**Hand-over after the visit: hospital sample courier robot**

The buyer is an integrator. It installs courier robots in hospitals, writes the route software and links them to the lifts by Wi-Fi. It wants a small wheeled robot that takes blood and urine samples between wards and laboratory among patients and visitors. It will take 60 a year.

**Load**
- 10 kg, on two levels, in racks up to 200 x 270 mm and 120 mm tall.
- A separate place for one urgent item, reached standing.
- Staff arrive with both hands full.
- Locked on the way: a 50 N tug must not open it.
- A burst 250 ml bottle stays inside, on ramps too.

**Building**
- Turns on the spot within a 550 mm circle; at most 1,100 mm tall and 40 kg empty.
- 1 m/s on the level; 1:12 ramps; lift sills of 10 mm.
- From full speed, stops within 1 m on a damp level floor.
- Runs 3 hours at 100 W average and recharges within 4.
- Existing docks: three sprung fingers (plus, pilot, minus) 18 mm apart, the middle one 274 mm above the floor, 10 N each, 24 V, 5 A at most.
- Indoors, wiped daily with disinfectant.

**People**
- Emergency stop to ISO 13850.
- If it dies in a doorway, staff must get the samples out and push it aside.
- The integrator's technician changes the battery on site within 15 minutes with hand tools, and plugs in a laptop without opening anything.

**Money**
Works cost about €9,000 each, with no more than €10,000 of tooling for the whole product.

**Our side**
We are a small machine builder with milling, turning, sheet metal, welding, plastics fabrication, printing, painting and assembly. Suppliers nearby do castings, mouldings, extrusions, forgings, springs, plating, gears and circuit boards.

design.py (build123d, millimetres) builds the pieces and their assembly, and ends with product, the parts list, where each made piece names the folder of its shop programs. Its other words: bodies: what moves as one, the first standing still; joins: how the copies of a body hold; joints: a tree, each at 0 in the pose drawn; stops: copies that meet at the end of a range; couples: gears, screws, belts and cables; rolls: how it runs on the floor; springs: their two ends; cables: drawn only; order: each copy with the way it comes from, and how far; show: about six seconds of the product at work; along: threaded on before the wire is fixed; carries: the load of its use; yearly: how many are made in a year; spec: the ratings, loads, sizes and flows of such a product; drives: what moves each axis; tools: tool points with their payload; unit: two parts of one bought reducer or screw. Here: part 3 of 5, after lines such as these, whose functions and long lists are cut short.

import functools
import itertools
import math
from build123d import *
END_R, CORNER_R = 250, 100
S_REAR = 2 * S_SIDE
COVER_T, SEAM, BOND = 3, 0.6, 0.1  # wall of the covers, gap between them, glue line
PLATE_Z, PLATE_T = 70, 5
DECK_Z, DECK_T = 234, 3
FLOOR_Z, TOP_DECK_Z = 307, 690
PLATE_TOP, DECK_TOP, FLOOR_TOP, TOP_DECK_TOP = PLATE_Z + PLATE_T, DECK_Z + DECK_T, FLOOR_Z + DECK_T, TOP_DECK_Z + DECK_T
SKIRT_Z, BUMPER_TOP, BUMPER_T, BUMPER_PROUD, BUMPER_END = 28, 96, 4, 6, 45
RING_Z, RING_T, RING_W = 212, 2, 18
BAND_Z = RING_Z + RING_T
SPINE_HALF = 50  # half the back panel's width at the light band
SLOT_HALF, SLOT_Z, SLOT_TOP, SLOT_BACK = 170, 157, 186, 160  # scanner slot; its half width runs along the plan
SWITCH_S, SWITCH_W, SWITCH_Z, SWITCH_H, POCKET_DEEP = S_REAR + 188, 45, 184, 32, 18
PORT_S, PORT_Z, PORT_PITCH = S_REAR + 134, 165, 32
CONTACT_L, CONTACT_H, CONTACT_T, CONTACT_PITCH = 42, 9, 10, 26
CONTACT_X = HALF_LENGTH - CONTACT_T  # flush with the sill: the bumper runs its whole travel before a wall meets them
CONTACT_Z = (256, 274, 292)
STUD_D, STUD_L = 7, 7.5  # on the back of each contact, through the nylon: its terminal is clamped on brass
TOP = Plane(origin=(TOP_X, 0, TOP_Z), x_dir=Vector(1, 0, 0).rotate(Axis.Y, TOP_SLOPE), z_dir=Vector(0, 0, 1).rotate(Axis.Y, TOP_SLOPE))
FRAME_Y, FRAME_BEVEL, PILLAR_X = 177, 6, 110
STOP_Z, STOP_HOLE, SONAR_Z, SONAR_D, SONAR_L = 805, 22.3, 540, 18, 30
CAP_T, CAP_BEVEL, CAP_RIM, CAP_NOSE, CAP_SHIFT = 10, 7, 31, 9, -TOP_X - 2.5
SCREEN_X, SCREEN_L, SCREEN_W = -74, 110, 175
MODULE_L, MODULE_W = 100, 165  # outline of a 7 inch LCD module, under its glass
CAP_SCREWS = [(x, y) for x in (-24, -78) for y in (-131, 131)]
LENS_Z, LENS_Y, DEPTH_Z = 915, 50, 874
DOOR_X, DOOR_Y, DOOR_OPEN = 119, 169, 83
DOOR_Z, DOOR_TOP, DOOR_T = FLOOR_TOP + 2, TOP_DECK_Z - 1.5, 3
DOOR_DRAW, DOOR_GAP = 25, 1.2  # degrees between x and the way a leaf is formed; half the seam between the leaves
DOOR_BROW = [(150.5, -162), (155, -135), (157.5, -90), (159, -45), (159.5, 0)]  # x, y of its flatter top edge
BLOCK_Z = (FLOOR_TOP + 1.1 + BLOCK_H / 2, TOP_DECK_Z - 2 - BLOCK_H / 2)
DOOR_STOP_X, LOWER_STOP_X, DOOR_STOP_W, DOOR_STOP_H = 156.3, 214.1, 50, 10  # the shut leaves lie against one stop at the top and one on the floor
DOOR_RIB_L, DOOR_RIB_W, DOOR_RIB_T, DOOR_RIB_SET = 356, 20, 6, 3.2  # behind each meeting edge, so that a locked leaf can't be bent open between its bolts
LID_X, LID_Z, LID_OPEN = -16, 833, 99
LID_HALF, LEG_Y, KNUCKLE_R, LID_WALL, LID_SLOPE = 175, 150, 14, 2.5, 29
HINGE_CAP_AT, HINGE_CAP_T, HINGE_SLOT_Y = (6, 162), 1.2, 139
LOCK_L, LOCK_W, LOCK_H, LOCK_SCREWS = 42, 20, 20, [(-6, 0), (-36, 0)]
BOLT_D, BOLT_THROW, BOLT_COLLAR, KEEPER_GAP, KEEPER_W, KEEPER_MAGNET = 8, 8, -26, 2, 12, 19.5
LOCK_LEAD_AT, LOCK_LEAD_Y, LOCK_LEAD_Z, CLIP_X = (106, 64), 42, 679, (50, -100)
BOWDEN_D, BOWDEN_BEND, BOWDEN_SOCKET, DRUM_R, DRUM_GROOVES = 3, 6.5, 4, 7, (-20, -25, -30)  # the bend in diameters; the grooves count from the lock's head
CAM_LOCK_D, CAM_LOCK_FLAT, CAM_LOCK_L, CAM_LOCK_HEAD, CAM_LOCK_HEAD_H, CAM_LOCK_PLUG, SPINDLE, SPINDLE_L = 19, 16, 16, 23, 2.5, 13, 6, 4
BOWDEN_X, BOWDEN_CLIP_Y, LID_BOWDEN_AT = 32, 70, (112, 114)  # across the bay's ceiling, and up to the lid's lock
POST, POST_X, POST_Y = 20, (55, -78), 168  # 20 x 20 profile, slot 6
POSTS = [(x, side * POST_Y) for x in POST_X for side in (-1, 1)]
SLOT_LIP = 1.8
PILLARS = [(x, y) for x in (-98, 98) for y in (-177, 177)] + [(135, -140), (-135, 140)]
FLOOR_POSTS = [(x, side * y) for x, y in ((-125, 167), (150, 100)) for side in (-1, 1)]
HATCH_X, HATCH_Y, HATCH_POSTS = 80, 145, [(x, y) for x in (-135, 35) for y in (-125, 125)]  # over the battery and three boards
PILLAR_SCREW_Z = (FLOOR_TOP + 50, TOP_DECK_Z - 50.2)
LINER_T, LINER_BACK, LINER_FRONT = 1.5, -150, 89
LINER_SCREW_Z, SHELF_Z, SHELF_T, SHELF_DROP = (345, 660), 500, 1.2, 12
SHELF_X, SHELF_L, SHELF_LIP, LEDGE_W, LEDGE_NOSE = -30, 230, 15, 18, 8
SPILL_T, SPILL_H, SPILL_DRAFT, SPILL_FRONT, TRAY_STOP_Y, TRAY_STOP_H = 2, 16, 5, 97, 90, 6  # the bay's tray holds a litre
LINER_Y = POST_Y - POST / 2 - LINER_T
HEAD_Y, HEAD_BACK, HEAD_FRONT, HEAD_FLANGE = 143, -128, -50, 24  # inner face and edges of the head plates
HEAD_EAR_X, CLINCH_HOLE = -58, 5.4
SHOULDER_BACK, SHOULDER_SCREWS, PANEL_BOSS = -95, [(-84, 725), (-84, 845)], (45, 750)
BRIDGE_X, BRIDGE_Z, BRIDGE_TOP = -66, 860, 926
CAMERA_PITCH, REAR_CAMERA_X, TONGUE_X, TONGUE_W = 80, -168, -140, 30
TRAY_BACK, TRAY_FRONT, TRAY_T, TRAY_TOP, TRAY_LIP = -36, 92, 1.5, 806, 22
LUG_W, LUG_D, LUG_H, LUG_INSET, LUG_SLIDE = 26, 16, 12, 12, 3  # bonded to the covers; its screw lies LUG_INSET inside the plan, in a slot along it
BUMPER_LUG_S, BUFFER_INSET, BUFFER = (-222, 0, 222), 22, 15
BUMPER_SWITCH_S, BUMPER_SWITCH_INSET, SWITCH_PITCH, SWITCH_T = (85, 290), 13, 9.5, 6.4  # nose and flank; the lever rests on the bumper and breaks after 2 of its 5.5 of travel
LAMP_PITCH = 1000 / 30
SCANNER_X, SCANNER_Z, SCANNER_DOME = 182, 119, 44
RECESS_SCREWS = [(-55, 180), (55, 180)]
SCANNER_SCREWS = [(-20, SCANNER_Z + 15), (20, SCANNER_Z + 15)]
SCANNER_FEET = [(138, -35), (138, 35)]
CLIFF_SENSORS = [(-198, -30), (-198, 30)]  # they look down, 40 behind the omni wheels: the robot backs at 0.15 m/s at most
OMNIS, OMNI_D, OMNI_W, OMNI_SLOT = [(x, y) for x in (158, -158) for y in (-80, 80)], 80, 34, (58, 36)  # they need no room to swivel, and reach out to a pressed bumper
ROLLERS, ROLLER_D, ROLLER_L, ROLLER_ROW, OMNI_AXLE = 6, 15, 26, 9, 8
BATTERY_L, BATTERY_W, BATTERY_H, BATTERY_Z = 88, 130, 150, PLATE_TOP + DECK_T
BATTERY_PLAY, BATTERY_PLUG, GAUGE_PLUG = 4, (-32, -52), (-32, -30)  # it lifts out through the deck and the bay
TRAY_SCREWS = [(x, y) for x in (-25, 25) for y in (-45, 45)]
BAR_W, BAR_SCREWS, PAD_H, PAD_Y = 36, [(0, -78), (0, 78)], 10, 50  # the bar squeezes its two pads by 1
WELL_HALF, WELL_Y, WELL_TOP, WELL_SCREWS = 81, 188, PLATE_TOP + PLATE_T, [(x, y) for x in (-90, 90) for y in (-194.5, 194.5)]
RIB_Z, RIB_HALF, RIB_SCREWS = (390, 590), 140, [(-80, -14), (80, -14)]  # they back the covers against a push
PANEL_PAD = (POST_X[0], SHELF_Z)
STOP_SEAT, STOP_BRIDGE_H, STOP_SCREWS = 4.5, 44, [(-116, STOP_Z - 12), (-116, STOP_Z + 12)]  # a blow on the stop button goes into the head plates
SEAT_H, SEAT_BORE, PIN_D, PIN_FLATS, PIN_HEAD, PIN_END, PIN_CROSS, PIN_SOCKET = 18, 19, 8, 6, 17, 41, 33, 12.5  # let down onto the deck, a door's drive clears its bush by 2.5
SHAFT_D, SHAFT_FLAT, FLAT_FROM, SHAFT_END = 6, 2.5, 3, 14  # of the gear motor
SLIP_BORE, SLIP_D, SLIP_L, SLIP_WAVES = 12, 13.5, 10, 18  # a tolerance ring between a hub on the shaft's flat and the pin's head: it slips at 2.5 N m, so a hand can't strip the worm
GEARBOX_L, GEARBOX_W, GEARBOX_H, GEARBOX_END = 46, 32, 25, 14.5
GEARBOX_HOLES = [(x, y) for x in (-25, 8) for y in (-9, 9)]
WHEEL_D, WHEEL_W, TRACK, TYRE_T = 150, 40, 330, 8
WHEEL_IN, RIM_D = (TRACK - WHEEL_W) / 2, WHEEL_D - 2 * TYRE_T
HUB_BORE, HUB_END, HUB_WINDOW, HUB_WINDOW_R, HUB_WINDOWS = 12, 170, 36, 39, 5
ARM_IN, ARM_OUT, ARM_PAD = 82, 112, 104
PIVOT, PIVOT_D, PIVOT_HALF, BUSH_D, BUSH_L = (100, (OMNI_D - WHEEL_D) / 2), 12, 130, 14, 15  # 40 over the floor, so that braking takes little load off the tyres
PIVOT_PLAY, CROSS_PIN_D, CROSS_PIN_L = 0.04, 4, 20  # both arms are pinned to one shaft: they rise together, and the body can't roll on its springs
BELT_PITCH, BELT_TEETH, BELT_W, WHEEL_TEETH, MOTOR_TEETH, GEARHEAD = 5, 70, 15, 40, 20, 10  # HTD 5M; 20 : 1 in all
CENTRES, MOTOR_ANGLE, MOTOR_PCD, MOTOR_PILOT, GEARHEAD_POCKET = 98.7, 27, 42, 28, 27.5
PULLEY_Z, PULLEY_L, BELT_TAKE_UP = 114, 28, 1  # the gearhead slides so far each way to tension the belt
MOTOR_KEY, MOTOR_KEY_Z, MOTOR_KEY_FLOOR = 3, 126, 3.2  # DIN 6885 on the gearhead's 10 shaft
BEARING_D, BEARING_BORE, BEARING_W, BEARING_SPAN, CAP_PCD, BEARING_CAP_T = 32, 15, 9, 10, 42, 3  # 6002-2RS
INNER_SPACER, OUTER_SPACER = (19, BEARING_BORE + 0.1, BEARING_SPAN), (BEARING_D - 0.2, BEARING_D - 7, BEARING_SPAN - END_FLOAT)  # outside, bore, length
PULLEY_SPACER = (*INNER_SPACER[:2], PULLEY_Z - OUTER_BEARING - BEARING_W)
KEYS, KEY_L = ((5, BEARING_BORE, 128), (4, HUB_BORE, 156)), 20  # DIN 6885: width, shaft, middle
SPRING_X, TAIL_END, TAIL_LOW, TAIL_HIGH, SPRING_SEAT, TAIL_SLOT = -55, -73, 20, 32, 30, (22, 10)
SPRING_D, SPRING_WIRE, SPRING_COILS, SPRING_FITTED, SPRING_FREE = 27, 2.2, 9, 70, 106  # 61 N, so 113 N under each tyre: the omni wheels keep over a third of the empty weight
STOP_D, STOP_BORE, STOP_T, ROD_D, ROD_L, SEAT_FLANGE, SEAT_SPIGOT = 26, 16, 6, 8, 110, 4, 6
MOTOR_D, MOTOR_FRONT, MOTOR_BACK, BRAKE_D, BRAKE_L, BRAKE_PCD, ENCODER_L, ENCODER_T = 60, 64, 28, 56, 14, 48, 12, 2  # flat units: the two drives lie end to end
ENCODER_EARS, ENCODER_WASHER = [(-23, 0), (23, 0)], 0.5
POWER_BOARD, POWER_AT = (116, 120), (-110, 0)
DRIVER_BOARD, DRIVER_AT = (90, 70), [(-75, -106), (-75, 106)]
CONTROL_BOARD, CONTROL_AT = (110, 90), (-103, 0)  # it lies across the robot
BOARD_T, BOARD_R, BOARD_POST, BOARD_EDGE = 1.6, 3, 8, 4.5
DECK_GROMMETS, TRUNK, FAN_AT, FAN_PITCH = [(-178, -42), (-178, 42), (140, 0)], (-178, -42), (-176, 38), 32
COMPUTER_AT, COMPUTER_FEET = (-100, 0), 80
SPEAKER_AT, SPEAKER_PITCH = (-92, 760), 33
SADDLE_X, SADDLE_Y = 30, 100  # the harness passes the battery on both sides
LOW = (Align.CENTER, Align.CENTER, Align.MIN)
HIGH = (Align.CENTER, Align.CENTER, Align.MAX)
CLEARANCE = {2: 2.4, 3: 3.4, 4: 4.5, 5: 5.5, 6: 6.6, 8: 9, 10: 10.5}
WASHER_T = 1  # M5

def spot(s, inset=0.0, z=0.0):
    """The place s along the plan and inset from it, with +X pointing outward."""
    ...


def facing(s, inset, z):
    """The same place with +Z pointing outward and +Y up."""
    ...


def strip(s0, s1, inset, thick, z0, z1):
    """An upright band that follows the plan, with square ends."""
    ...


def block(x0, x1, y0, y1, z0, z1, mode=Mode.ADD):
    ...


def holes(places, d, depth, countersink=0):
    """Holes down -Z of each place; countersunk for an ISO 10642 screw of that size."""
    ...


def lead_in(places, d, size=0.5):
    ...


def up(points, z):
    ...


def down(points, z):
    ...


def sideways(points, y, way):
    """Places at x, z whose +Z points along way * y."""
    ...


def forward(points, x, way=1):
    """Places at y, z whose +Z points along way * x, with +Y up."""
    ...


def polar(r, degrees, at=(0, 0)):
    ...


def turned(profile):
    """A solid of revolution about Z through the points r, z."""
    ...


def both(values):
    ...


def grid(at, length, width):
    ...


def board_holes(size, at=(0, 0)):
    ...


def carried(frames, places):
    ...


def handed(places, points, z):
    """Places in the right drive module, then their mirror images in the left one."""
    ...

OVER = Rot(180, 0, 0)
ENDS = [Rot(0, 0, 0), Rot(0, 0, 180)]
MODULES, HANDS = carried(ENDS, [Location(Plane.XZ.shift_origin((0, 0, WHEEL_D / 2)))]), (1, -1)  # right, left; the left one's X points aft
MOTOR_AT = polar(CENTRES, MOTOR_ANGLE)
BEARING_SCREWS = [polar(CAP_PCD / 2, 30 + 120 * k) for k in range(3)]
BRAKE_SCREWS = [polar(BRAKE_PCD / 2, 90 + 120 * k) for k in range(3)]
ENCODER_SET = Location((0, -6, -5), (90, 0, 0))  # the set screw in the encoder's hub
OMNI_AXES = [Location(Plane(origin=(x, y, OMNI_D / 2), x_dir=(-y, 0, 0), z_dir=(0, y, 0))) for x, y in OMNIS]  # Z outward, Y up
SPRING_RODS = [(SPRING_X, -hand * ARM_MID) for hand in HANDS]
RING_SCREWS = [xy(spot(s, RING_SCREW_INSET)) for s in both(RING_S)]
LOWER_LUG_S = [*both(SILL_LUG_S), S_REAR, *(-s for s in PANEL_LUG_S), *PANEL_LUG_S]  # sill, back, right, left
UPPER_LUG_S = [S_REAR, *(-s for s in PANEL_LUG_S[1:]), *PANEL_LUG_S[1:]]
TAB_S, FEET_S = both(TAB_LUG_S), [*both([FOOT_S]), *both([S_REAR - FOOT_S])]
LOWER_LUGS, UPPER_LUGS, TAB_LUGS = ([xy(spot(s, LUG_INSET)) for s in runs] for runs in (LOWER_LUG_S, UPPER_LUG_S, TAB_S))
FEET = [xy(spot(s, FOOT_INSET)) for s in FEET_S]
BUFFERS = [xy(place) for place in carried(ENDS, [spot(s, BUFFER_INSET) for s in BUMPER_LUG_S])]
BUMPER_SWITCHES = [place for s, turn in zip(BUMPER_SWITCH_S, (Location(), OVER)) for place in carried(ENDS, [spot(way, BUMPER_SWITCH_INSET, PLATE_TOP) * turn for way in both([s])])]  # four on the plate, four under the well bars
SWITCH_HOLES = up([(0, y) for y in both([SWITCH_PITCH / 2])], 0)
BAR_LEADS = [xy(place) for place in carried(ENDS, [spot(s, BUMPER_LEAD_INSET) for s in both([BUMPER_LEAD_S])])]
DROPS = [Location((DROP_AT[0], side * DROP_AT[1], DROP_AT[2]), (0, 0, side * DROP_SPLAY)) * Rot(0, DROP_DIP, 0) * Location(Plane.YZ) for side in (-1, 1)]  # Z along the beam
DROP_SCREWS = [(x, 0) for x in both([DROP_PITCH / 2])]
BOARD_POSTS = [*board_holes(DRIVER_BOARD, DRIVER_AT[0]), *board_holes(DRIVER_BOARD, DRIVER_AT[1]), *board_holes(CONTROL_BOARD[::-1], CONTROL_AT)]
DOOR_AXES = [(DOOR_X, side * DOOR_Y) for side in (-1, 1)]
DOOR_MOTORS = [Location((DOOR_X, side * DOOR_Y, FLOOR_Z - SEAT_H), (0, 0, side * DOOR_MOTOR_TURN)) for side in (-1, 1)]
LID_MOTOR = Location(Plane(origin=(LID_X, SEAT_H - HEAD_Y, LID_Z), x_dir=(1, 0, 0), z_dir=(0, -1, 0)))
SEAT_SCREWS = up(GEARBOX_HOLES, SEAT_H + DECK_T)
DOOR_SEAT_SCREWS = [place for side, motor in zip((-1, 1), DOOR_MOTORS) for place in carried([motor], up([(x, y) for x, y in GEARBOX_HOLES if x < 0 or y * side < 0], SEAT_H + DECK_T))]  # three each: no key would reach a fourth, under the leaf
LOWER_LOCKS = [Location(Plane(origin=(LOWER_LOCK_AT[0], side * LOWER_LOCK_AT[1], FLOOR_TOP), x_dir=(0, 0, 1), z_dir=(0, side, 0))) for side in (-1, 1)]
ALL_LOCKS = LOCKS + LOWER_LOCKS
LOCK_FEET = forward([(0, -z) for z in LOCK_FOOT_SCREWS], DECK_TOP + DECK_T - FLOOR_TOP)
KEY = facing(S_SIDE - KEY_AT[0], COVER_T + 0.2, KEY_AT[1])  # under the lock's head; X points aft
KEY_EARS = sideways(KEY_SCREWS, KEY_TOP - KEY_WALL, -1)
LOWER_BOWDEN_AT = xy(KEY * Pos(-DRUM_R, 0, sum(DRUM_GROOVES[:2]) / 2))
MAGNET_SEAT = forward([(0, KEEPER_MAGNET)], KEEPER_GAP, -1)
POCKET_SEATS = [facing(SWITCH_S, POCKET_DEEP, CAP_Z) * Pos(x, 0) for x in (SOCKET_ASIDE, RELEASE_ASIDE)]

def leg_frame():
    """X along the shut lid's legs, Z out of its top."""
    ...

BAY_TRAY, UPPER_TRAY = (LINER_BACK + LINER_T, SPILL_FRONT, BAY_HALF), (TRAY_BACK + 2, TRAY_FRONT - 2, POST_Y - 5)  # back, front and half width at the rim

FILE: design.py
def spacer_ring(outer, bore, length):
    r, b = outer / 2, bore / 2
    return turned([(b, 0), (r, 0), (r, length - 0.3), (r - 0.3, length), (b + 0.2, length), (b, length - 0.2)])


def make_inner_spacer():
    return spacer_ring(*INNER_SPACER)


def make_outer_spacer():
    return spacer_ring(*OUTER_SPACER)


def make_pulley_spacer():
    return spacer_ring(*PULLEY_SPACER)


def make_bearing_cap():
    with BuildPart() as cap:
        Cylinder(26, BEARING_CAP_T, align=HIGH)
        holes(up([(0, 0)], 0), BEARING_D - 5, BEARING_CAP_T)
        holes(up(BEARING_SCREWS, 0), CLEARANCE[3], BEARING_CAP_T)
    return cap.part


def make_wheel_hub():
    r, boss, out = RIM_D / 2, PULLEY_Z + PULLEY_L, WHEEL_IN + WHEEL_W
    with BuildPart() as hub:
        add(turned([(HUB_BORE / 2 + 0.5, boss), (12, boss), (15, WHEEL_IN), (r - 0.5, WHEEL_IN), (r, WHEEL_IN + 0.5), (r, out - 0.5), (r - 0.5, out), (r - 4, out), (r - 6, HUB_END), (HUB_BORE / 2, HUB_END), (HUB_BORE / 2, boss + 0.5)]))
        holes(up([polar(HUB_WINDOW_R, 360 * k / HUB_WINDOWS + 36) for k in range(HUB_WINDOWS)], HUB_END), HUB_WINDOW, WHEEL_W)
        block(0, HUB_BORE / 2 + 1.8, -KEYS[1][0] / 2, KEYS[1][0] / 2, boss, HUB_END, Mode.SUBTRACT)
    return hub.part


def make_tyre():
    with BuildPart() as tyre:
        with BuildSketch(Plane.XZ) as section:
            with BuildLine():
                ThreePointArc((WHEEL_D / 2 - 1.5, -WHEEL_W / 2), (WHEEL_D / 2, 0), (WHEEL_D / 2 - 1.5, WHEEL_W / 2))
                Polyline((WHEEL_D / 2 - 1.5, WHEEL_W / 2), (RIM_D / 2 + 0.05, WHEEL_W / 2), (RIM_D / 2 + 0.05, -WHEEL_W / 2), (WHEEL_D / 2 - 1.5, -WHEEL_W / 2))
            make_face()
            fillet(section.vertices().group_by(Axis.X)[-1], 3)
        revolve(axis=Axis.Z)
    return tyre.part


def make_spring():
    return turned([(SPRING_D / 2 - SPRING_WIRE, 0), (SPRING_D / 2, 0), (SPRING_D / 2, SPRING_FITTED), (SPRING_D / 2 - SPRING_WIRE, SPRING_FITTED)])


def seat_profile():
    """r, z from the flange down the spigot; the spring bears at z = 0."""
    rim, spigot = SPRING_D / 2 + 1, SPRING_D / 2 - SPRING_WIRE - 0.3
    return [(rim, SEAT_FLANGE), (rim, 0), (spigot, 0), (spigot, 0.5 - SEAT_SPIGOT), (spigot - 0.5, -SEAT_SPIGOT)]


def make_spring_seat():
    return turned([(ROD_D / 2 + 0.1, SEAT_FLANGE), *seat_profile(), (ROD_D / 2 + 0.1, -SEAT_SPIGOT)])


def make_stop_pad():
    """Open toward the front: it slides in round the spring rod's lock nut once that is tight. The tails land on its closed side."""
    with BuildPart() as pad:
        with BuildSketch() as outline:
            Circle(STOP_D / 2)
            with Locations((STOP_D / 2, 0)):
                SlotCenterToCenter(STOP_D, STOP_BORE, mode=Mode.SUBTRACT)
            fillet(outline.vertices().group_by(Axis.X)[-1], 1)
        extrude(amount=STOP_T)
    return pad.part


def swing_to(face, stop):
    """Degrees, wheel up, at which the tail's face at that height meets the far rim of a stop pad."""
    run, rise = PIVOT[0] - SPRING_X + STOP_D / 2, stop - PIVOT[1]
    return round(math.degrees(math.atan2(rise, run) - math.asin((face - PIVOT[1]) / math.hypot(run, rise))), 2)


# ======================================================================== Door and lid drives
def make_motor_seat():
    with BuildPart() as seat:
        with BuildSketch():
            with Locations((GEARBOX_END - GEARBOX_L / 2, 0)):
                RectangleRounded(GEARBOX_L, GEARBOX_W, 4)
        extrude(amount=SEAT_H)
        holes(up([(0, 0)], SEAT_H), SEAT_BORE, SEAT_H)
        holes(up(GEARBOX_HOLES, SEAT_H), CLEARANCE[3], SEAT_H)
        lead_in(up([(0, 0)], SEAT_H) + down([(0, 0)], 0), SEAT_BORE)
    return seat.part


def pin_profile():
    r, neck = PIN_D / 2 - 0.02, SEAT_H - 1.7
    return [(PIN_HEAD / 2 - 0.5, 2), (PIN_HEAD / 2, 2.5), (PIN_HEAD / 2, neck), (r, neck), (r, PIN_END - 0.5), (r - 0.5, PIN_END)]


def make_drive_pin():
    with BuildPart() as pin:
        add(turned([(0, 2), *pin_profile(), (0, PIN_END)]))
        holes(down([(0, 0)], 2), SLIP_D, PIN_SOCKET)
        lead_in(down([(0, 0)], 2), SLIP_D)
        for way in (-1, 1):
            block(way * PIN_FLATS / 2, way * PIN_D, -PIN_D, PIN_D, SEAT_H + DECK_T + 3, PIN_END, Mode.SUBTRACT)
        holes(forward([(0, PIN_CROSS)], PIN_D / 2), 3, PIN_D)
    return pin.part


def hub_bore():
    """The gear motor's shaft with its flat, and 0.04 of play."""
    with BuildSketch() as bore:
        Circle(SHAFT_D / 2 + 0.02)
        with Locations((SHAFT_FLAT + 0.02, 0)):
            Rectangle(SHAFT_D, SHAFT_D, align=(Align.MIN, Align.CENTER), mode=Mode.SUBTRACT)
    return bore.sketch


def make_drive_hub():
    with BuildPart() as hub:
        add(make_pin(SLIP_BORE, FLAT_FROM, SHAFT_END))
        extrude(hub_bore(), amount=SHAFT_END, dir=(0, 0, 1), mode=Mode.SUBTRACT)
        lead_in(down([(0, 0)], FLAT_FROM), 2 * SHAFT_FLAT, 0.4)
    return hub.part


# ======================================================================== Boards
def bare_board(size):
    with BuildPart() as board:
        with BuildSketch():
            RectangleRounded(*size, BOARD_R)
        extrude(amount=BOARD_T)
        holes(up(board_holes(size), BOARD_T), 3.2, BOARD_T)
    return board.part


def make_power_board():
    return bare_board(POWER_BOARD)


def make_driver_board():
    return bare_board(DRIVER_BOARD)


def make_control_board():
    return bare_board(CONTROL_BOARD)


# ======================================================================== Standard parts
def hexagon(across, z0, z1, mode=Mode.ADD):
    extrude(Pos(0, 0, z0) * Face(Wire.make_polygon([polar(across / math.sqrt(3), 60 * k) for k in range(6)])), amount=z1 - z0, dir=(0, 0, 1), mode=mode)


def rod(d, z0, z1, at=(0, 0), mode=Mode.ADD):
    with Locations((*at, min(z0, z1))):
        Cylinder(d / 2, abs(z1 - z0), align=LOW, mode=mode)


def shank(d, length):
    return [(0, -length), (0.4 * d, -length), (d / 2, 0.1 * d - length)]


def make_cap_screw(d, length):
    head, key = {2: (3.8, 1.5), 3: (5.5, 2.5), 4: (7, 3), 5: (8.5, 4), 6: (10, 5), 8: (13, 6)}[d]
    with BuildPart() as screw:
        add(turned([*shank(d, length), (d / 2, 0), (head / 2, 0), (head / 2, 0.9 * d), (head / 2 - 0.1 * d, d), (0, d)]))
        hexagon(key, 0.45 * d, d, Mode.SUBTRACT)
    return screw.part


def make_button_screw(d, length):
    high, key = 0.55 * d, {3: 2, 4: 2.5, 5: 3}[d]
    with BuildPart() as screw:
        add(turned([*shank(d, length), (d / 2, 0), (0.95 * d, 0), (0.95 * d, 0.15 * high), (0.78 * d, 0.6 * high), (0.45 * d, high), (0, high)]))
        hexagon(key, 0.35 * high, high, Mode.SUBTRACT)
    return screw.part


def make_countersunk_screw(d, length):
    with BuildPart() as screw:
        add(turned([*shank(d, length), (d / 2, -0.62 * d), (1.12 * d, 0), (0, 0)]))
        hexagon({3: 2, 4: 2.5}[d], -0.4 * d, 0, Mode.SUBTRACT)
    return screw.part


def make_tapping_screw(d, length):
    return turned([(0, -length), (0.1 * d, -length), (d / 2, 0.8 * d - length), (d / 2, 0), (0.95 * d, 0), (0.95 * d, 0.48 * d), (0.62 * d, 0.83 * d), (0, 0.83 * d)])


def make_set_screw(d, length):
    with BuildPart() as screw:
        add(turned([*shank(d, length), (d / 2, 0), (0, 0)]))
        hexagon(d / 2, -2, 0, Mode.SUBTRACT)
    return screw.part


def make_hexagon_bolt(d, length):
    with BuildPart() as bolt:
        add(turned([*shank(d, length), (d / 2, 0), (0, 0)]))
        hexagon(13, 0, 5.3)
    return bolt.part


def make_clinch_nut():
    return turned([(2, -0.9), (CLINCH_HOLE / 2, -0.9), (CLINCH_HOLE / 2, 0), (3.95, 0), (3.95, 2), (2, 2)])


def make_spring_pin():
    with BuildPart() as pin:
        Cylinder(CROSS_PIN_D / 2, CROSS_PIN_L, align=HIGH)
        chamfer(pin.edges().filter_by(GeomType.CIRCLE), 0.4)
        holes(up([(0, 0)], 0), CROSS_PIN_D - 1.6, CROSS_PIN_L)
        block(0, CROSS_PIN_D, -0.24, 0.24, -CROSS_PIN_L, 0, Mode.SUBTRACT)
    return pin.part


def make_tolerance_ring():
    low, high, step = SLIP_BORE / 2 - 0.02, SLIP_D / 2 - 0.18, 90 / SLIP_WAVES
    wave = [((low, low, high, high)[k % 4], k * step) for k in range(4 * SLIP_WAVES - 2)]
    with BuildPart() as ring:
        with BuildSketch():
            Polygon(*[polar(r + 0.2, a) for r, a in wave], *[polar(r, a) for r, a in wave[::-1]], align=None)
        extrude(amount=SLIP_L)
    return ring.part


def make_nut(d, across, high, collar=0):
    with BuildPart() as nut:
        hexagon(across, 0, high)
        if collar:
            rod(0.92 * across, high, high + collar)
        rod(d, 0, high + collar, mode=Mode.SUBTRACT)
    return nut.part


def make_tube(outer, bore, z0, z1):
    return turned([(bore / 2, z0), (outer / 2, z0), (outer / 2, z1), (bore / 2, z1)])


def make_disc(d0, d1, z0, z1):
    return turned([(0, z0), (d0 / 2, z0), (d1 / 2, z1), (0, z1)])


def make_pin(d, z0, z1):
    return turned([(0, z0), (d / 2 - 0.5, z0), (d / 2, z0 + 0.5), (d / 2, z1 - 0.5), (d / 2 - 0.5, z1), (0, z1)])


def make_standoff(d, length, stud):
    with BuildPart() as standoff:
        hexagon({3: 5.5, 4: 7}[d], 0, length)
        rod(d, -stud, 0)
        rod(d, length - min(length - 2, 2.5 * d), length, mode=Mode.SUBTRACT)
    return standoff.part


def make_bush(bore, length, rim):
    r = bore / 2
    return turned([(r + 0.02, 1 - length), (r + 0.6, 1 - length), (r + 1, 1.8 - length), (r + 1, 0), (rim / 2, 0), (rim / 2, 1), (r + 0.02, 1)])


def make_key(wide):
    with BuildPart() as key:
        with BuildSketch(Plane.YZ):
            SlotOverall(KEY_L, wide, rotation=90)
        extrude(amount=wide)
    return key.part


def make_slot_nut():
    """Its shoulders lie on z = 0; the groove runs along y. A sprung ball keeps it where it is put."""
    with BuildPart() as nut:
        with BuildSketch(Plane.XZ.offset(5)):
            Polygon((-3.3, -3.2), (3.3, -3.2), (5, -1.4), (5, 0), (2.95, 0), (2.95, 1), (-2.95, 1), (-2.95, 0), (-5, 0), (-5, -1.4), align=None)
        extrude(amount=-14)
        with Locations((0, 6, -2.8)):
            Sphere(1.5)
        rod(5, -4, 2, mode=Mode.SUBTRACT)
    return nut.part


def make_ring_terminal():
    with BuildPart() as terminal:
        rod(5.7, 0, 0.8)
        block(0, 8, -1.8, 1.8, 0, 0.8)
        with Locations(*forward([(0, 2.2)], 7)):
            rod(4.4, 0, 9)
        rod(3.2, 0, 0.8, mode=Mode.SUBTRACT)
    return terminal.part


def make_grommet(hole, bore, thick):
    r, b = hole / 2, bore / 2
    return turned([(b, -1.5), (r, -1.5), (r + 0.9, 0), (r, 0), (r, thick), (r + 2.5, thick), (r + 2.5, thick + 1.5), (b, thick + 1.5)])


def make_wire_saddle():
    with BuildPart() as saddle:
        with BuildSketch(Plane.YZ):
            with Locations((0, 32)):
                RectangleRounded(34, 62, 5)
                RectangleRounded(30, 58, 3, mode=Mode.SUBTRACT)
        extrude(amount=2.5, both=True)
        block(-9, 9, -11, 11, 0, 2)
    return saddle.part


def make_lead_clip():
    with BuildPart() as clip:
        with BuildSketch(Plane.YZ):
            with Locations((0, 8)):
                RectangleRounded(16, 15, 3)
                RectangleRounded(13, 12, 1.5, mode=Mode.SUBTRACT)
        extrude(amount=2.5, both=True)
        block(-9, 9, -9, 9, 0, 1.5)
    return clip.part


def make_buffer():
    """It hangs by its stud."""
    r = BUFFER / 2
    with BuildPart() as buffer:
        add(turned([(0, 10), (2, 10), (2, 0), (r, 0), (r, -1.5), (r - 0.8, -r), (r, 1.5 - BUFFER), (r, -BUFFER), (0, -BUFFER)]))
        holes(down([(0, 0)], -BUFFER), 4, 5)
    return buffer.part

# ======================================================================== Bought units of the drive
def make_gearhead():
    with BuildPart() as case:
        add(turned([(20, MOTOR_FRONT), (26, MOTOR_FRONT), (26, ARM_PAD - 0.5), (25.5, ARM_PAD), (MOTOR_PILOT / 2 - 0.02, ARM_PAD), (MOTOR_PILOT / 2 - 0.02, ARM_PAD + 2.5), (MOTOR_PILOT / 2 - 0.5, ARM_PAD + 3),
                    (5.03, ARM_PAD + 3), (5.03, ARM_PAD - 18), (20, ARM_PAD - 18)]))
        holes(up([polar(MOTOR_PCD / 2, 45 + 90 * k) for k in range(4)], ARM_PAD), 5, 10)
    return case.part


def make_gearhead_output():
    key = make_key(MOTOR_KEY)
    with BuildPart() as output:
        rod(38, MOTOR_FRONT + 6, ARM_PAD - 18.1)
        rod(10, MOTOR_FRONT + 6, PULLEY_Z + PULLEY_L - 2)
        rod(6.4, MOTOR_FRONT, MOTOR_FRONT + 18.2, mode=Mode.SUBTRACT)  # room for the sun pinion
        add(Pos(MOTOR_KEY_FLOOR, 0, MOTOR_KEY_Z) * key, mode=Mode.SUBTRACT)
    return output.part


def make_motor_stator():
    r = MOTOR_D / 2
    with BuildPart() as stator:
        add(turned([(3.03, MOTOR_BACK), (r - 1, MOTOR_BACK), (r, MOTOR_BACK + 1), (r, MOTOR_FRONT), (3.03, MOTOR_FRONT), (3.03, MOTOR_FRONT - 8), (20, MOTOR_FRONT - 8), (20, MOTOR_BACK + 8), (3.03, MOTOR_BACK + 8)]))
        holes(down(BRAKE_SCREWS, MOTOR_BACK), 3, 7)
        block(-6, 6, r - 2, r + 5, MOTOR_BACK + 4, MOTOR_BACK + 16)  # lead outlet
    return stator.part


def make_motor_rotor():
    with BuildPart() as rotor:
        rod(6, MOTOR_BACK - BRAKE_L - 9.5, MOTOR_FRONT + 18)
        rod(39, MOTOR_BACK + 8.1, MOTOR_FRONT - 8.1)
        block(0, 3.9, -1, 1, MOTOR_BACK - 8, MOTOR_BACK)  # key for the brake's hub
    return rotor.part


def make_brake_body():
    r = BRAKE_D / 2
    with BuildPart() as body:
        add(turned([(5.75, -4.1), (r - 0.5, -4.1), (r - 0.5, -5.6), (r, -5.6), (r, 0.5 - BRAKE_L), (r - 0.5, -BRAKE_L), (5.75, -BRAKE_L)]))
        for at in BRAKE_SCREWS:
            rod(5, -5, 0, at)
        holes(up(BRAKE_SCREWS, 0), 3.2, BRAKE_L)
        holes(down(ENCODER_EARS, -BRAKE_L), 3, 7)
    return body.part


def make_brake_disc():
    with BuildPart() as disc:
        add(turned([(3, -0.05), (20.5, -0.05), (20.5, -4.05), (5.25, -4.05), (5.25, -8), (3, -8)]))
        block(0, 4, -1, 1, -9, 0, Mode.SUBTRACT)
    return disc.part


def make_encoder_case():
    t, end = -ENCODER_T, -ENCODER_L
    with BuildPart() as case:
        with BuildSketch():
            SlotCenterToCenter(2 * ENCODER_EARS[1][0], 9)
            Circle(16)
            Circle(3.5, mode=Mode.SUBTRACT)
        extrude(amount=t)
        add(turned([(16, t), (16, end + 1), (15, end), (0, end), (0, end + 1.5), (14, end + 1.5), (14, t)]))
        holes(up(ENCODER_EARS, 0), 3.2, ENCODER_T)
        holes([ENCODER_SET * Pos(0, 0, 11)], 3.5, 4)  # for the key of the disc's set screw
    return case.part


def make_encoder_disc():
    with BuildPart() as disc:
        add(turned([(3.01, -2.1), (6, -2.1), (6, -8), (12, -8), (12, -9), (3.01, -9)]))
        holes([ENCODER_SET], 3, 4)
    return disc.part


def pitch_radius(teeth):
    return teeth * BELT_PITCH / (2 * math.pi)


def pulley(teeth, hub, rim, bore):
    r = pitch_radius(teeth) - 0.572
    with BuildSketch() as groove:
        Polygon((0.3, 1.625), (-2.16, 1.525), (-2.16, -1.525), (0.3, -1.625), align=None)
        fillet(groove.vertices().sort_by(Axis.X)[:2], 1.48)
    with BuildPart() as wheel:
        with BuildSketch(Plane.XY.offset(9.5)):
            Circle(r)
            with PolarLocations(r, teeth):
                add(groove.sketch, mode=Mode.SUBTRACT)
        extrude(amount=BELT_W + 2)
        rod(hub, 0, 8)
        rod(rim, 8, 9.5)
        rod(rim, PULLEY_L - 1.5, PULLEY_L)
        rod(bore, 0, PULLEY_L, mode=Mode.SUBTRACT)
    return wheel.part


def make_wheel_pulley():
    with BuildPart() as wheel:
        add(pulley(WHEEL_TEETH, 40, 70, BEARING_BORE))
        block(0, BEARING_BORE / 2 + 2.3, -KEYS[0][0] / 2, KEYS[0][0] / 2, 0, PULLEY_L, Mode.SUBTRACT)
    return wheel.part


def make_motor_pulley():
    with BuildPart() as wheel:
        add(pulley(MOTOR_TEETH, 23, 36, 10))
        block(0, 6.4, -MOTOR_KEY / 2, MOTOR_KEY / 2, 0, PULLEY_L, Mode.SUBTRACT)
        holes(forward([(0, 4)], 11.5), 4, 11.5)
    return wheel.part


BELT_LEAN = math.asin((pitch_radius(WHEEL_TEETH) - pitch_radius(MOTOR_TEETH)) / CENTRES)
BELT_RUN = CENTRES * math.cos(BELT_LEAN)


def on_belt(s, h):
    """The point s along the loop, clockwise from the top of the wheel's pulley, and h outside the pitch line."""
    r1, r2, a = pitch_radius(WHEEL_TEETH), pitch_radius(MOTOR_TEETH), BELT_LEAN
    wrap = r2 * (math.pi - 2 * a)
    if s < BELT_RUN:
        return (r1 + h) * math.sin(a) + s * math.cos(a), (r1 + h) * math.cos(a) - s * math.sin(a)
    if (s := s - BELT_RUN) < wrap:
        return polar(r2 + h, 90 - math.degrees(a + s / r2), (CENTRES, 0))
    if (s := s - wrap) < BELT_RUN:
        return CENTRES + (r2 + h) * math.sin(a) - s * math.cos(a), -(r2 + h) * math.cos(a) - s * math.sin(a)
    return polar(r1 + h, math.degrees(a - (s - BELT_RUN) / r1) - 90)


def make_belt():
    tooth = [(-1.8, 0), (-1.44, 0.97), (-0.7, 1.85), (0.7, 1.85), (1.44, 0.97), (1.8, 0)]
    inside = [on_belt((k + 0.5) * BELT_PITCH + u, -0.55 - deep) for k in range(BELT_TEETH) for u, deep in tooth]
    (x1, y1), (x2, y2) = on_belt(0, 1.17), on_belt(BELT_RUN, 1.17)
    with BuildPart() as belt:
        with BuildSketch():
            with BuildLine():
                Line((x1, y1), (x2, y2))
                ThreePointArc((x2, y2), (CENTRES + pitch_radius(MOTOR_TEETH) + 1.17, 0), (x2, -y2))
                Line((x2, -y2), (x1, -y1))
                ThreePointArc((x1, -y1), (-pitch_radius(WHEEL_TEETH) - 1.17, 0), (x1, y1))
            make_face()
            Polygon(*inside[::-1], align=None, mode=Mode.SUBTRACT)
        extrude(amount=BELT_W, dir=(0, 0, 1))
    return belt.part


def make_omni_wheel():
    r, half = OMNI_D / 2, ROLLER_L / 2
    axis, end = r - ROLLER_D / 2, math.sqrt(r ** 2 - half ** 2)
    with BuildPart() as roller:
        with BuildSketch():
            with BuildLine():
                ThreePointArc((-half, -end), (0, -r), (half, -end))
                Polyline((half, -end), (half, -axis - 2), (half + 2, -axis - 2), (half + 2, -axis), (-half - 2, -axis), (-half - 2, -axis - 2), (-half, -axis - 2), (-half, -end))
            make_face()
        revolve(axis=Axis((0, -axis, 0), (1, 0, 0)))
    with BuildPart() as wheel:
        rod(2 * (r - ROLLER_D) - 4, -OMNI_W / 2, OMNI_W / 2)
        for row, z in enumerate(both([ROLLER_ROW])):
            with BuildSketch(Plane.XY.offset(z)):
                Circle(r - 1)
                with PolarLocations(r - ROLLER_D - 0.5, ROLLERS, start_angle=180 / ROLLERS * row - 90):
                    Rectangle(2 * ROLLER_D, ROLLER_L + 1, align=(Align.MIN, Align.CENTER), mode=Mode.SUBTRACT)
            extrude(amount=5, both=True)
            add([Location((0, 0, z), (0, 0, 360 / ROLLERS * (k + row / 2))) * roller.part for k in range(ROLLERS)])
        rod(OMNI_AXLE + 4.1, -OMNI_W / 2, OMNI_W / 2, mode=Mode.SUBTRACT)
    return wheel.part


def make_omni_sleeve():
    r, b, w = OMNI_AXLE / 2 + 2, OMNI_AXLE / 2 + 0.05, OMNI_W / 2
    side = [(r, w + 0.05), (r + 2, w + 0.05), (r + 2, w + 1), (b, w + 1)]
    return turned([*side[::-1], *[(x, -z) for x, z in side]])


def make_worm_motor():
    back = GEARBOX_END - GEARBOX_L
    with BuildPart() as motor:
        with BuildSketch():
            with Locations((GEARBOX_END - GEARBOX_L / 2, 0)):
                RectangleRounded(GEARBOX_L, GEARBOX_W, 3)
        extrude(amount=-GEARBOX_H)
        rod(10, 0, 0.8)
        with Locations(*forward([(0, -GEARBOX_H / 2)], back, -1)):
            rod(24.4, 0, 31)
            rod(22, 31, 40)  # position sensor and plug
        rod(6.1, -GEARBOX_H + 2, 1, mode=Mode.SUBTRACT)
        holes(up(GEARBOX_HOLES, 0), 3, 5)
    return motor.part


def make_worm_shaft():
    with BuildPart() as shaft:
        add(make_pin(SHAFT_D, 2.05 - GEARBOX_H, SHAFT_END))
        block(SHAFT_FLAT, SHAFT_D, -SHAFT_D, SHAFT_D, FLAT_FROM, SHAFT_END, Mode.SUBTRACT)
    return shaft.part


# ======================================================================== Bought electrics
def make_battery():
    with BuildPart() as battery:
        Box(BATTERY_L, BATTERY_W, BATTERY_H, align=LOW)
        fillet(battery.edges(), 3)
        with Locations((*BATTERY_PLUG, BATTERY_H)):  # keyed socket
            Box(12, 18, 5, align=LOW)
        with Locations((*GAUGE_PLUG, BATTERY_H)):  # and a small one of its fuel gauge
            Box(6, 10, 5, align=LOW)
        block(-10, 10, -36, 36, BATTERY_H, BATTERY_H + 7)  # strap handle
        block(-10, 10, -30, 30, BATTERY_H, BATTERY_H + 5, Mode.SUBTRACT)
    return battery.part


def make_scanner():
    with BuildPart() as scanner:
        with BuildSketch():
            RectangleRounded(50, 50, 4)
        extrude(amount=35)
        add(turned([(0, 35), (SCANNER_DOME / 2, 35), (SCANNER_DOME / 2 - 1, 62), (SCANNER_DOME / 2, 62), (SCANNER_DOME / 2, 69), (SCANNER_DOME / 2 - 1, 70), (0, 70)]))
        holes(forward([(y, z - SCANNER_Z) for y, z in SCANNER_SCREWS], -25, -1), 3, 6)
    return scanner.part


def make_stereo_camera():
    with BuildPart() as camera:
        with BuildSketch():
            RectangleRounded(124, 24, 3)
        extrude(amount=26)
        for x in both([LENS_Y]):
            with Locations((x, 0)):
                add(turned([(0, 26), (9.5, 26), (9.5, 40), (7, 40), (5, 38), (2.5, 39), (0, 39.3)]))
        holes(down([(x, 0) for x in both([CAMERA_PITCH / 2])], 0), 3, 6)
    return camera.part


def make_depth_sensor():
    with BuildPart() as sensor:
        with BuildSketch():
            RectangleRounded(104, 20, 3)
        extrude(amount=33)
        with BuildSketch():
            SlotOverall(91, 11)
        extrude(amount=40)
        holes(up([(x, 0) for x in (-38, -22, 14, 37)], 40), 7, 1)  # lenses and projector
        holes(down([(x, 0) for x in both([CAMERA_PITCH / 2])], 0), 3, 6)
    return sensor.part


def panel_part(thread, deep, front):
    """A round unit for one panel hole; front is its outline outside the panel."""
    return turned([(0, -deep), (thread / 2 - 1, -deep), (thread / 2 - 1, -16), (thread / 2, -16), (thread / 2, 0), *front])


def make_sonar():
    return panel_part(SONAR_D, SONAR_L, [(11, 0), (11, 1.5), (10, 2.5), (7, 2.5), (7, 1.8), (0, 1.8)])


def make_stop_button():
    return panel_part(22, 40, [(15, 0), (15, 6.5), (11, 7), (11, 10.5), (15, 11), (15, 14), (13.5, 16), (8, 17.2), (0, 17.5)])


def make_main_switch():
    with BuildPart() as switch:
        add(panel_part(22, 32, [(14.5, 0), (14.5, 10), (13, 12), (0, 12)]))
        block(-3, 3, -13, 13, 11, 17)
    return switch.part


def make_charge_socket():
    return panel_part(16, 22, [(9.5, 0), (9.5, 2), (8, 2), (8, 9), (6.5, 9), (6.5, 2), (0, 2)])


def make_release_switch():
    return panel_part(12, 22, [(7, 0), (7, 2), (4.5, 2), (4.5, 6), (0, 6)])


def make_drop_sensor():
    with BuildPart() as sensor:
        block(-16, 16, -6.5, 6.5, -2, 0)
        block(-8, 8, -6.5, 6.5, -14, 0)
        holes(up([(0, 0)], 0), 6, 0.5)  # lens
        holes(up(DROP_SCREWS, 0), 3.2, 2)
    return sensor.part


def make_lock_body():
    with BuildPart() as body:
        block(-LOCK_L, 0, -LOCK_W / 2, LOCK_W / 2, 0, LOCK_H)
        with Locations(*forward([(0, LOCK_H / 2)], 0)):
            rod(BOWDEN_D + 3, -LOCK_L, -LOCK_L - BOWDEN_SOCKET)  # socket of the release cable
            rod(BOWDEN_D + 0.2, -LOCK_L, -LOCK_L - BOWDEN_SOCKET, mode=Mode.SUBTRACT)
            rod(BOLT_D + 0.2, 0, 4 - LOCK_L, mode=Mode.SUBTRACT)
            rod(12, BOLT_COLLAR, BOLT_COLLAR + 2 + BOLT_THROW, mode=Mode.SUBTRACT)
        holes(down(LOCK_SCREWS, 0), 3, 5.6)
    return body.part


def make_lock_bolt():
    """Drawn in, as it is while a door or the lid moves; its spring throws it."""
    with BuildPart() as bolt:
        add(forward([(0, LOCK_H / 2)], 0)[0] * make_pin(BOLT_D, 6 - LOCK_L, 0))
        with Locations(*forward([(0, LOCK_H / 2)], 0)):
            rod(11.6, BOLT_COLLAR, BOLT_COLLAR + 2)
    return bolt.part


def make_cam_lock_barrel():
    with BuildPart() as barrel:
        rod(CAM_LOCK_D, -CAM_LOCK_L, 0)
        Box(CAM_LOCK_D, CAM_LOCK_FLAT, 2 * CAM_LOCK_L, mode=Mode.INTERSECT)
        rod(CAM_LOCK_HEAD, 0, CAM_LOCK_HEAD_H)
        chamfer(barrel.edges().group_by(Axis.Z)[-1], 1)
        rod(CAM_LOCK_PLUG + 0.1, -CAM_LOCK_L, CAM_LOCK_HEAD_H, mode=Mode.SUBTRACT)
        rod(CAM_LOCK_PLUG + 1.6, 0.9 - CAM_LOCK_L, 2.1 - CAM_LOCK_L, mode=Mode.SUBTRACT)
    return barrel.part


def make_cam_lock_plug():
    root = -CAM_LOCK_L - 0.2
    with BuildPart() as plug:
        rod(CAM_LOCK_PLUG, root, CAM_LOCK_HEAD_H)
        rod(CAM_LOCK_PLUG + 1.4, 1 - CAM_LOCK_L, 2 - CAM_LOCK_L)  # retaining clip
        block(-1.15, 1.15, -3.9, 3.9, CAM_LOCK_HEAD_H - CAM_LOCK_L, CAM_LOCK_HEAD_H, Mode.SUBTRACT)  # keyway
        with Locations((0, 0, root)):
            Box(SPINDLE, SPINDLE, SPINDLE_L, align=HIGH)
    return plug.part


def make_service_port():
    with BuildPart() as port:
        block(-5, 5, -21, 21, -6, 0)
        block(-5, 5, -10, 10, -26, 0)
        block(-2.7, 2.7, -6.7, 6.7, 0, 2.5)
        block(-2.2, 2.2, -6.2, 6.2, -8, 3, Mode.SUBTRACT)
        holes(up([(0, y) for y in both([PORT_PITCH / 2])], 0), 3, 6)
    return port.part


def make_bumper_switch():
    reach = BUMPER_SWITCH_INSET + BUMPER_PROUD - BUMPER_T - 0.15
    with BuildPart() as switch:
        block(-2.9, 7.3, -9.9, 9.9, 0, SWITCH_T)
        with BuildSketch(Plane.XY.offset(1.4)):
            Polygon((7, -8.6), (7.6, -8.6), (reach, 7.4), (reach - 0.4, 7.4), align=None)
        extrude(amount=3.6, dir=(0, 0, 1))
        for y in (-8, 0.8, 8):
            block(-6.4, -2.9, y - 0.25, y + 0.25, 1.6, 4.8)
        holes(carried(SWITCH_HOLES, [OVER]), 2.35, SWITCH_T)
    return switch.part


def make_lamp_strip():
    end = S_REAR - SPINE_HALF - 4
    middle = (BAND_Z + DECK_Z) / 2
    with BuildPart() as lamps:
        add(strip(-end, end, RING_W - 2.6, 0.55, middle - 5, middle + 5))
        count = int(end / LAMP_PITCH)
        with Locations(*[facing(k * LAMP_PITCH, RING_W - 2.4, middle) for k in range(-count, count + 1)]):
            Box(5, 5, 1.8, align=LOW)
    return lamps.part


def make_screen():
    with BuildPart() as screen:
        with BuildSketch():
            RectangleRounded(SCREEN_L, SCREEN_W, 2.7)
        extrude(amount=COVER_T)
        Box(MODULE_L, MODULE_W, 11, align=HIGH)
    return screen.part


def make_key_sensor():
    with BuildPart() as sensor:
        block(-14, 14, -8, 8, -1.6, 0)
        block(-12, -5, -4, 4, -7, -1.6)
    return sensor.part


def make_computer():
    with BuildPart() as computer:
        with BuildSketch():
            RectangleRounded(98, 116, 8)
        extrude(amount=52)
        with GridLocations(0, 9, 1, 10):
            block(-42, 42, -2.5, 2.5, 42, 52, Mode.SUBTRACT)  # fins
        for y in both([50]):
            rod(9, 52, 100, (-30, y))  # aerials
        holes(down(grid((0, 0), COMPUTER_FEET, COMPUTER_FEET), 0), 3, 6)
    return computer.part


def make_fan():
    with BuildPart() as fan:
        with BuildSketch():
            RectangleRounded(40, 40, 3)
            Circle(18.7, mode=Mode.SUBTRACT)
            Circle(10.5)
            with PolarLocations(14.5, 7):
                Rectangle(9.4, 2, rotation=15)
        extrude(amount=10)
        holes(up(grid((0, 0), FAN_PITCH, FAN_PITCH), 10), CLEARANCE[3], 10)
    return fan.part


def make_fan_guard():
    with BuildPart() as guard:
        with BuildSketch():
            RectangleRounded(40, 40, 3)
            for r in (18, 12):
                Circle(r, mode=Mode.SUBTRACT)
                Circle(r - 4.5)
            for turn in (45, -45):
                Rectangle(40, 1.5, rotation=turn)
        extrude(amount=1)
        holes(up(grid((0, 0), FAN_PITCH, FAN_PITCH), 1), CLEARANCE[3], 1)
    return guard.part


def make_speaker():
    with BuildPart() as speaker:
        with BuildSketch():
            RectangleRounded(40, 40, 3)
        extrude(amount=2)
        add(turned([(0, 2), (18.5, 2), (15, 8), (15, 18), (0, 18)]))
        Cone(17, 6, 5, align=LOW, mode=Mode.SUBTRACT)
        holes(up(grid((0, 0), SPEAKER_PITCH, SPEAKER_PITCH), 2), 3.2, 2)
    return speaker.part


# ======================================================================== Where the copies lie
HERE = [Location()]
LEAVES = [Location((DOOR_X, side * DOOR_Y, 0), (0, 0, side * (DOOR_DRAW + DOOR_OPEN))) for side in (-1, 1)]
LID = Location((LID_X, 0, LID_Z), (0, -LID_OPEN, 0))
LEGS = LID * leg_frame()
LID_PINS = [Location(Plane(origin=(LID_X, side * (HEAD_Y - SEAT_H), LID_Z), x_dir=LEGS.z_axis.direction, z_dir=(0, side, 0))) for side in (-1, 1)]
PINS = [*carried(LEAVES, [Pos(0, 0, FLOOR_Z - SEAT_H)]), *LID_PINS]
WORM_MOTORS = [*DOOR_MOTORS, LID_MOTOR]
OPENED = [*[leaf * Rot(0, 0, -side * DOOR_DRAW) * Pos(-DOOR_X, -side * DOOR_Y) for side, leaf in zip((-1, 1), LEAVES)], LID * Pos(-LID_X, 0, -LID_Z)]  # from a shut leaf or lid to the open one
MEETING_EDGE = Edge.make_line((spot(0).position.X, 0, DOOR_Z), (*DOOR_BROW[-1], DOOR_TOP))
DOOR_RIBS = [turn * Location(Plane(origin=MEETING_EDGE @ 0.5 + Vector(-DOOR_RIB_SET, y, 0), x_dir=MEETING_EDGE % 0, z_dir=(0, -1, 0))) for turn, y in zip(OPENED, (-DOOR_GAP, DOOR_GAP + DOOR_RIB_T))]
DASH = Location(TOP.offset(CAP_T - COVER_T))
BOSSES = [place for side in (-1, 1) for place in sideways([PANEL_BOSS], side * (FRAME_Y + 3), side)]
PADS = [place for side in (-1, 1) for place in sideways([PANEL_PAD], side * (FRAME_Y + 3), side)]  # the same boss, which here only backs the panel
BOARDS = [Pos(*POWER_AT, PLATE_TOP + BOARD_POST), *up(DRIVER_AT, DECK_TOP + BOARD_POST), Location((*CONTROL_AT, DECK_TOP + BOARD_POST), (0, 0, 90))]
STANDOFFS = up(board_holes(POWER_BOARD, POWER_AT), PLATE_TOP) + up(BOARD_POSTS, DECK_TOP)
CAMERAS = forward([(0, LENS_Z)], BRIDGE_X) + forward([(0, LENS_Z)], REAR_CAMERA_X, -1)
SPEAKER = sideways([SPEAKER_AT], HEAD_Y, -1)
PORT = facing(PORT_S, COVER_T + 0.06, PORT_Z)
BELT_TURNS = [Rot(0, 0, 90 + hand * (MOTOR_ANGLE - 90)) for hand in HANDS]
AXLE_TURN = Rot(0, 0, 90 - math.degrees(BELT_LEAN - BELT_PITCH / 2 / pitch_radius(WHEEL_TEETH)))  # a groove under a tooth of the belt
PULLEY_TURN = Rot(0, 0, 90 - math.degrees(BELT_LEAN + (BELT_PITCH / 2 - BELT_RUN) % BELT_PITCH / pitch_radius(MOTOR_TEETH)))
BELTS, MOTORS = [module * turn for module, turn in zip(MODULES, BELT_TURNS)], handed(up, [MOTOR_AT], 0)
AXLES, OUTPUTS = carried(BELTS, [AXLE_TURN]), carried(MOTORS, [BELT_TURNS[0] * PULLEY_TURN])  # both set screws point up; the belts lie seven teeth of a motor pulley apart


def at_height(frames, *heights):
    return carried(frames, [Pos(0, 0, z) for z in heights])


def on_rods(y):
    return up(SPRING_RODS, WHEEL_D / 2 + y)


def each_side(points, y, way=1):
    """Places on the right, then on the left; +Z points outward, or inward for way -1."""
    return [place for side in (-1, 1) for place in sideways(points, side * y, side * way)]


def nut_behind(s, z, across):
    """A nut whose corners bear on the hollow side of a rear cover."""
    return facing(s, COVER_T + across ** 2 / 6 / (END_R - COVER_T), z) * OVER


LINER_SCREWS, SHELF_SCREWS = ([(x, z) for x in POST_X for z in heights] for heights in (LINER_SCREW_Z, [SHELF_Z - SHELF_DROP]))
PILLAR_SCREWS = [(POST_X[0], z) for z in PILLAR_SCREW_Z]
STUDS = forward([(0, z) for z in CONTACT_Z], CONTACT_X - STUD_L, -1)
PLACES = {
    "Omni screw": carried(OMNI_AXES, down([(0, 0)], -OMNI_W / 2 - 1)),
    "Bumper buffer": up(BUFFERS, PLATE_Z),
    "Bumper lug": carried(ENDS, [spot(s) for s in BUMPER_LUG_S]),
    "Buffer screw": down(BUFFERS, PLATE_Z - BUFFER - 6),
    "Switch screw": at_height(carried(BUMPER_SWITCHES, SWITCH_HOLES), SWITCH_T),
    "Sonar": [*down(CLIFF_SENSORS, PLATE_Z), facing(S_REAR, 0, SONAR_Z)],
    "Sonar nut": [*up(CLIFF_SENSORS, PLATE_TOP), nut_behind(S_REAR, SONAR_Z, 24)],
    "Tray screw": up(TRAY_SCREWS, BATTERY_Z),
    "Battery pad": up([(0, y) for y in both([PAD_Y])], DECK_TOP),
    "Bar screw": up(BAR_SCREWS, DECK_TOP + DECK_T),
    "Well screw": up(WELL_SCREWS, WELL_TOP),
    "Well grommet": up(BAR_LEADS, PLATE_TOP),
    "Wire saddle": up([(SADDLE_X, y) for y in both([SADDLE_Y])], DECK_TOP),
    "Back rib": at_height(HERE, *RIB_Z),
    "Rib screw": carried(at_height(HERE, *RIB_Z), forward(RIB_SCREWS, LINER_BACK + LINER_T / 2)),
    "Magnet": carried([DASH], down(CAP_SCREWS, 0)),
    "Plate screw": up(SCANNER_FEET, PLATE_TOP + DECK_T),
    "Scanner screw": forward(SCANNER_SCREWS, SLOT_BACK - COVER_T - DECK_T, -1),
    "Recess screw": forward(RECESS_SCREWS, SLOT_BACK),
    "Drop sensor screw": carried(DROPS, down(DROP_SCREWS, -2)),
    "Board standoff": STANDOFFS,
    "Board screw": at_height(STANDOFFS, BOARD_POST + BOARD_T),
    "Base pillar": up(PILLARS, PLATE_TOP),
    "Pillar screw": down(PILLARS, PLATE_Z) + up(PILLARS, DECK_TOP),
    "Cover foot": [spot(s) for s in FEET_S],
    "Cover lug": [spot(s, 0, z) for runs, z in ((TAB_S, WELL_TOP + LUG_H / 2), (LOWER_LUG_S, DECK_TOP + LUG_H / 2), (UPPER_LUG_S, TOP_DECK_Z - LUG_H / 2)) for s in runs],
    "Insert": down(TAB_LUGS, WELL_TOP) + down(LOWER_LUGS, DECK_TOP) + up(UPPER_LUGS, TOP_DECK_Z) + down(FEET, PLATE_TOP) + carried(BOSSES, [OVER]),
    "Base cover screw": down(TAB_LUGS, PLATE_TOP) + down(FEET, PLATE_Z),
    "Panel screw": down(LOWER_LUGS, DECK_Z) + up(UPPER_LUGS, TOP_DECK_TOP),
    "Boss screw": each_side([PANEL_BOSS], FRAME_Y - TRAY_T, -1),
    "Switch": [facing(SWITCH_S, POCKET_DEEP, SWITCH_Z), facing(S_REAR, STOP_SEAT, STOP_Z)],
    "Switch nut": [facing(SWITCH_S, POCKET_DEEP + 3, SWITCH_Z) * OVER, facing(S_REAR, STOP_SEAT + DECK_T, STOP_Z) * OVER],
    "Socket nut": [POCKET_SEATS[0] * Pos(0, 0, -3) * OVER],
    "Release nut": [POCKET_SEATS[1] * Pos(0, 0, -3) * OVER],
    "Port screw": [facing(PORT_S, 0, PORT_Z + z) for z in both([PORT_PITCH / 2])],
    "Band standoff": down(RING_SCREWS, DECK_Z),
    "Band screw": down(RING_SCREWS, RING_Z),
    "Grommet": up(DECK_GROMMETS, DECK_Z) + up([TRUNK], TOP_DECK_Z) + [place for z in RIB_Z for place in up(DECK_GROMMETS[:2], z)] + up([LID_BOWDEN_AT], TOP_DECK_Z),
    "Lead grommet": up([LOCK_LEAD_AT], TOP_DECK_Z) + up([LOWER_BOWDEN_AT], FLOOR_Z),
    "Liner grommet": forward([(LOCK_LEAD_Y, LOCK_LEAD_Z)], LINER_BACK - LINER_T / 2) + sideways([(BOWDEN_X, LOCK_LEAD_Z)], LINER_Y + LINER_T, -1),
    "Lead clip": down([(x, LOCK_LEAD_Y) for x in CLIP_X], TOP_DECK_Z) + carried(down([(BOWDEN_X, y) for y in both([BOWDEN_CLIP_Y])], TOP_DECK_Z), [Rot(0, 0, 90)]),
    "Lock screw": carried(ALL_LOCKS, down(LOCK_SCREWS, -DECK_T)),
    "Lock foot screw": carried(LOWER_LOCKS, LOCK_FEET),
    "Housing screw": carried([KEY], KEY_EARS),
    "Door stop": [Location(), Pos(LOWER_STOP_X - DOOR_STOP_X, 0, TOP_DECK_Z + FLOOR_TOP) * OVER],
    "Keeper magnet": [turn * lock * MAGNET_SEAT[0] for turn, lock in zip(OPENED + OPENED[:2], ALL_LOCKS)],
    "Tray stop": up([(SPILL_FRONT + 6, y) for y in both([TRAY_STOP_Y])], FLOOR_TOP),
    "Mat": [Location(((BAY_TRAY[0] + BAY_TRAY[1]) / 2, 0, FLOOR_TOP + SPILL_T)), Location((SHELF_X, 0, SHELF_Z + SHELF_T / 2))],
    "Shelf ledge": [Pos(SHELF_X, 0, SHELF_Z - SHELF_T / 2) * end * Pos(0, -LINER_Y) for end in ENDS],
    "Hinge cap": carried([LEGS], up([(HINGE_CAP_AT[0], y) for y in both([HINGE_CAP_AT[1]])], KNUCKLE_R - HINGE_CAP_T)),
    "Post": up(POSTS, DECK_TOP),
    "Post screw": down(POSTS, DECK_Z) + up(POSTS[:2], TOP_DECK_TOP + TRAY_T) + up(POSTS[2:], TOP_DECK_TOP + DECK_T),
    "Floor standoff": up(FLOOR_POSTS + HATCH_POSTS, DECK_TOP),
    "Standoff nut": down(FLOOR_POSTS + HATCH_POSTS, DECK_Z),
    "Floor screw": up(FLOOR_POSTS + HATCH_POSTS, FLOOR_TOP),
    "Slot nut": each_side(LINER_SCREWS + SHELF_SCREWS, POST_Y - POST / 2 + SLOT_LIP, -1) + each_side(PILLAR_SCREWS, POST_Y + POST / 2 - SLOT_LIP),
    "Frame washer": each_side(LINER_SCREWS, LINER_Y, -1) + each_side(PILLAR_SCREWS, POST_Y + POST / 2 + LINER_T),
    "Liner screw": each_side(LINER_SCREWS, LINER_Y - WASHER_T, -1),

    "Shelf screw": each_side(SHELF_SCREWS, LINER_Y - SHELF_T, -1),
    "Door pillar": [Location(), Pos(0, 0, sum(PILLAR_SCREW_Z)) * OVER],
    "Door pillar screw": each_side(PILLAR_SCREWS, POST_Y + POST / 2 + LINER_T + WASHER_T),
    "Contact": forward([(0, z) for z in CONTACT_Z], CONTACT_X),
    "Ring terminal": carried(STUDS, [Rot(0, 0, 180)]),
    "Terminal washer": at_height(STUDS, 0.8),
    "Contact screw": forward([(y, z) for z in CONTACT_Z for y in both([CONTACT_PITCH / 2])], CONTACT_X - 4, -1) + at_height(STUDS, 1.8),
    "Motor seat": WORM_MOTORS,
    "Seat screw": DOOR_SEAT_SCREWS + carried([LID_MOTOR], SEAT_SCREWS),
    "Drive pin": PINS,
    "Drive hub": PINS[:3],
    "Tolerance ring": at_height(PINS[:3], FLAT_FROM + 0.5),
    "Hinge bush": at_height(PINS, SEAT_H + DECK_T) + down(DOOR_AXES, TOP_DECK_Z),
    "Hinge block": at_height(LEAVES[:1], *BLOCK_Z) + carried(at_height(LEAVES[1:], *BLOCK_Z), [OVER]),
    "Hinge guard": [leaf * Pos(0, 0, sum(BLOCK_Z) / 2) * turn for leaf, turn in zip(LEAVES, (Location(), OVER))],
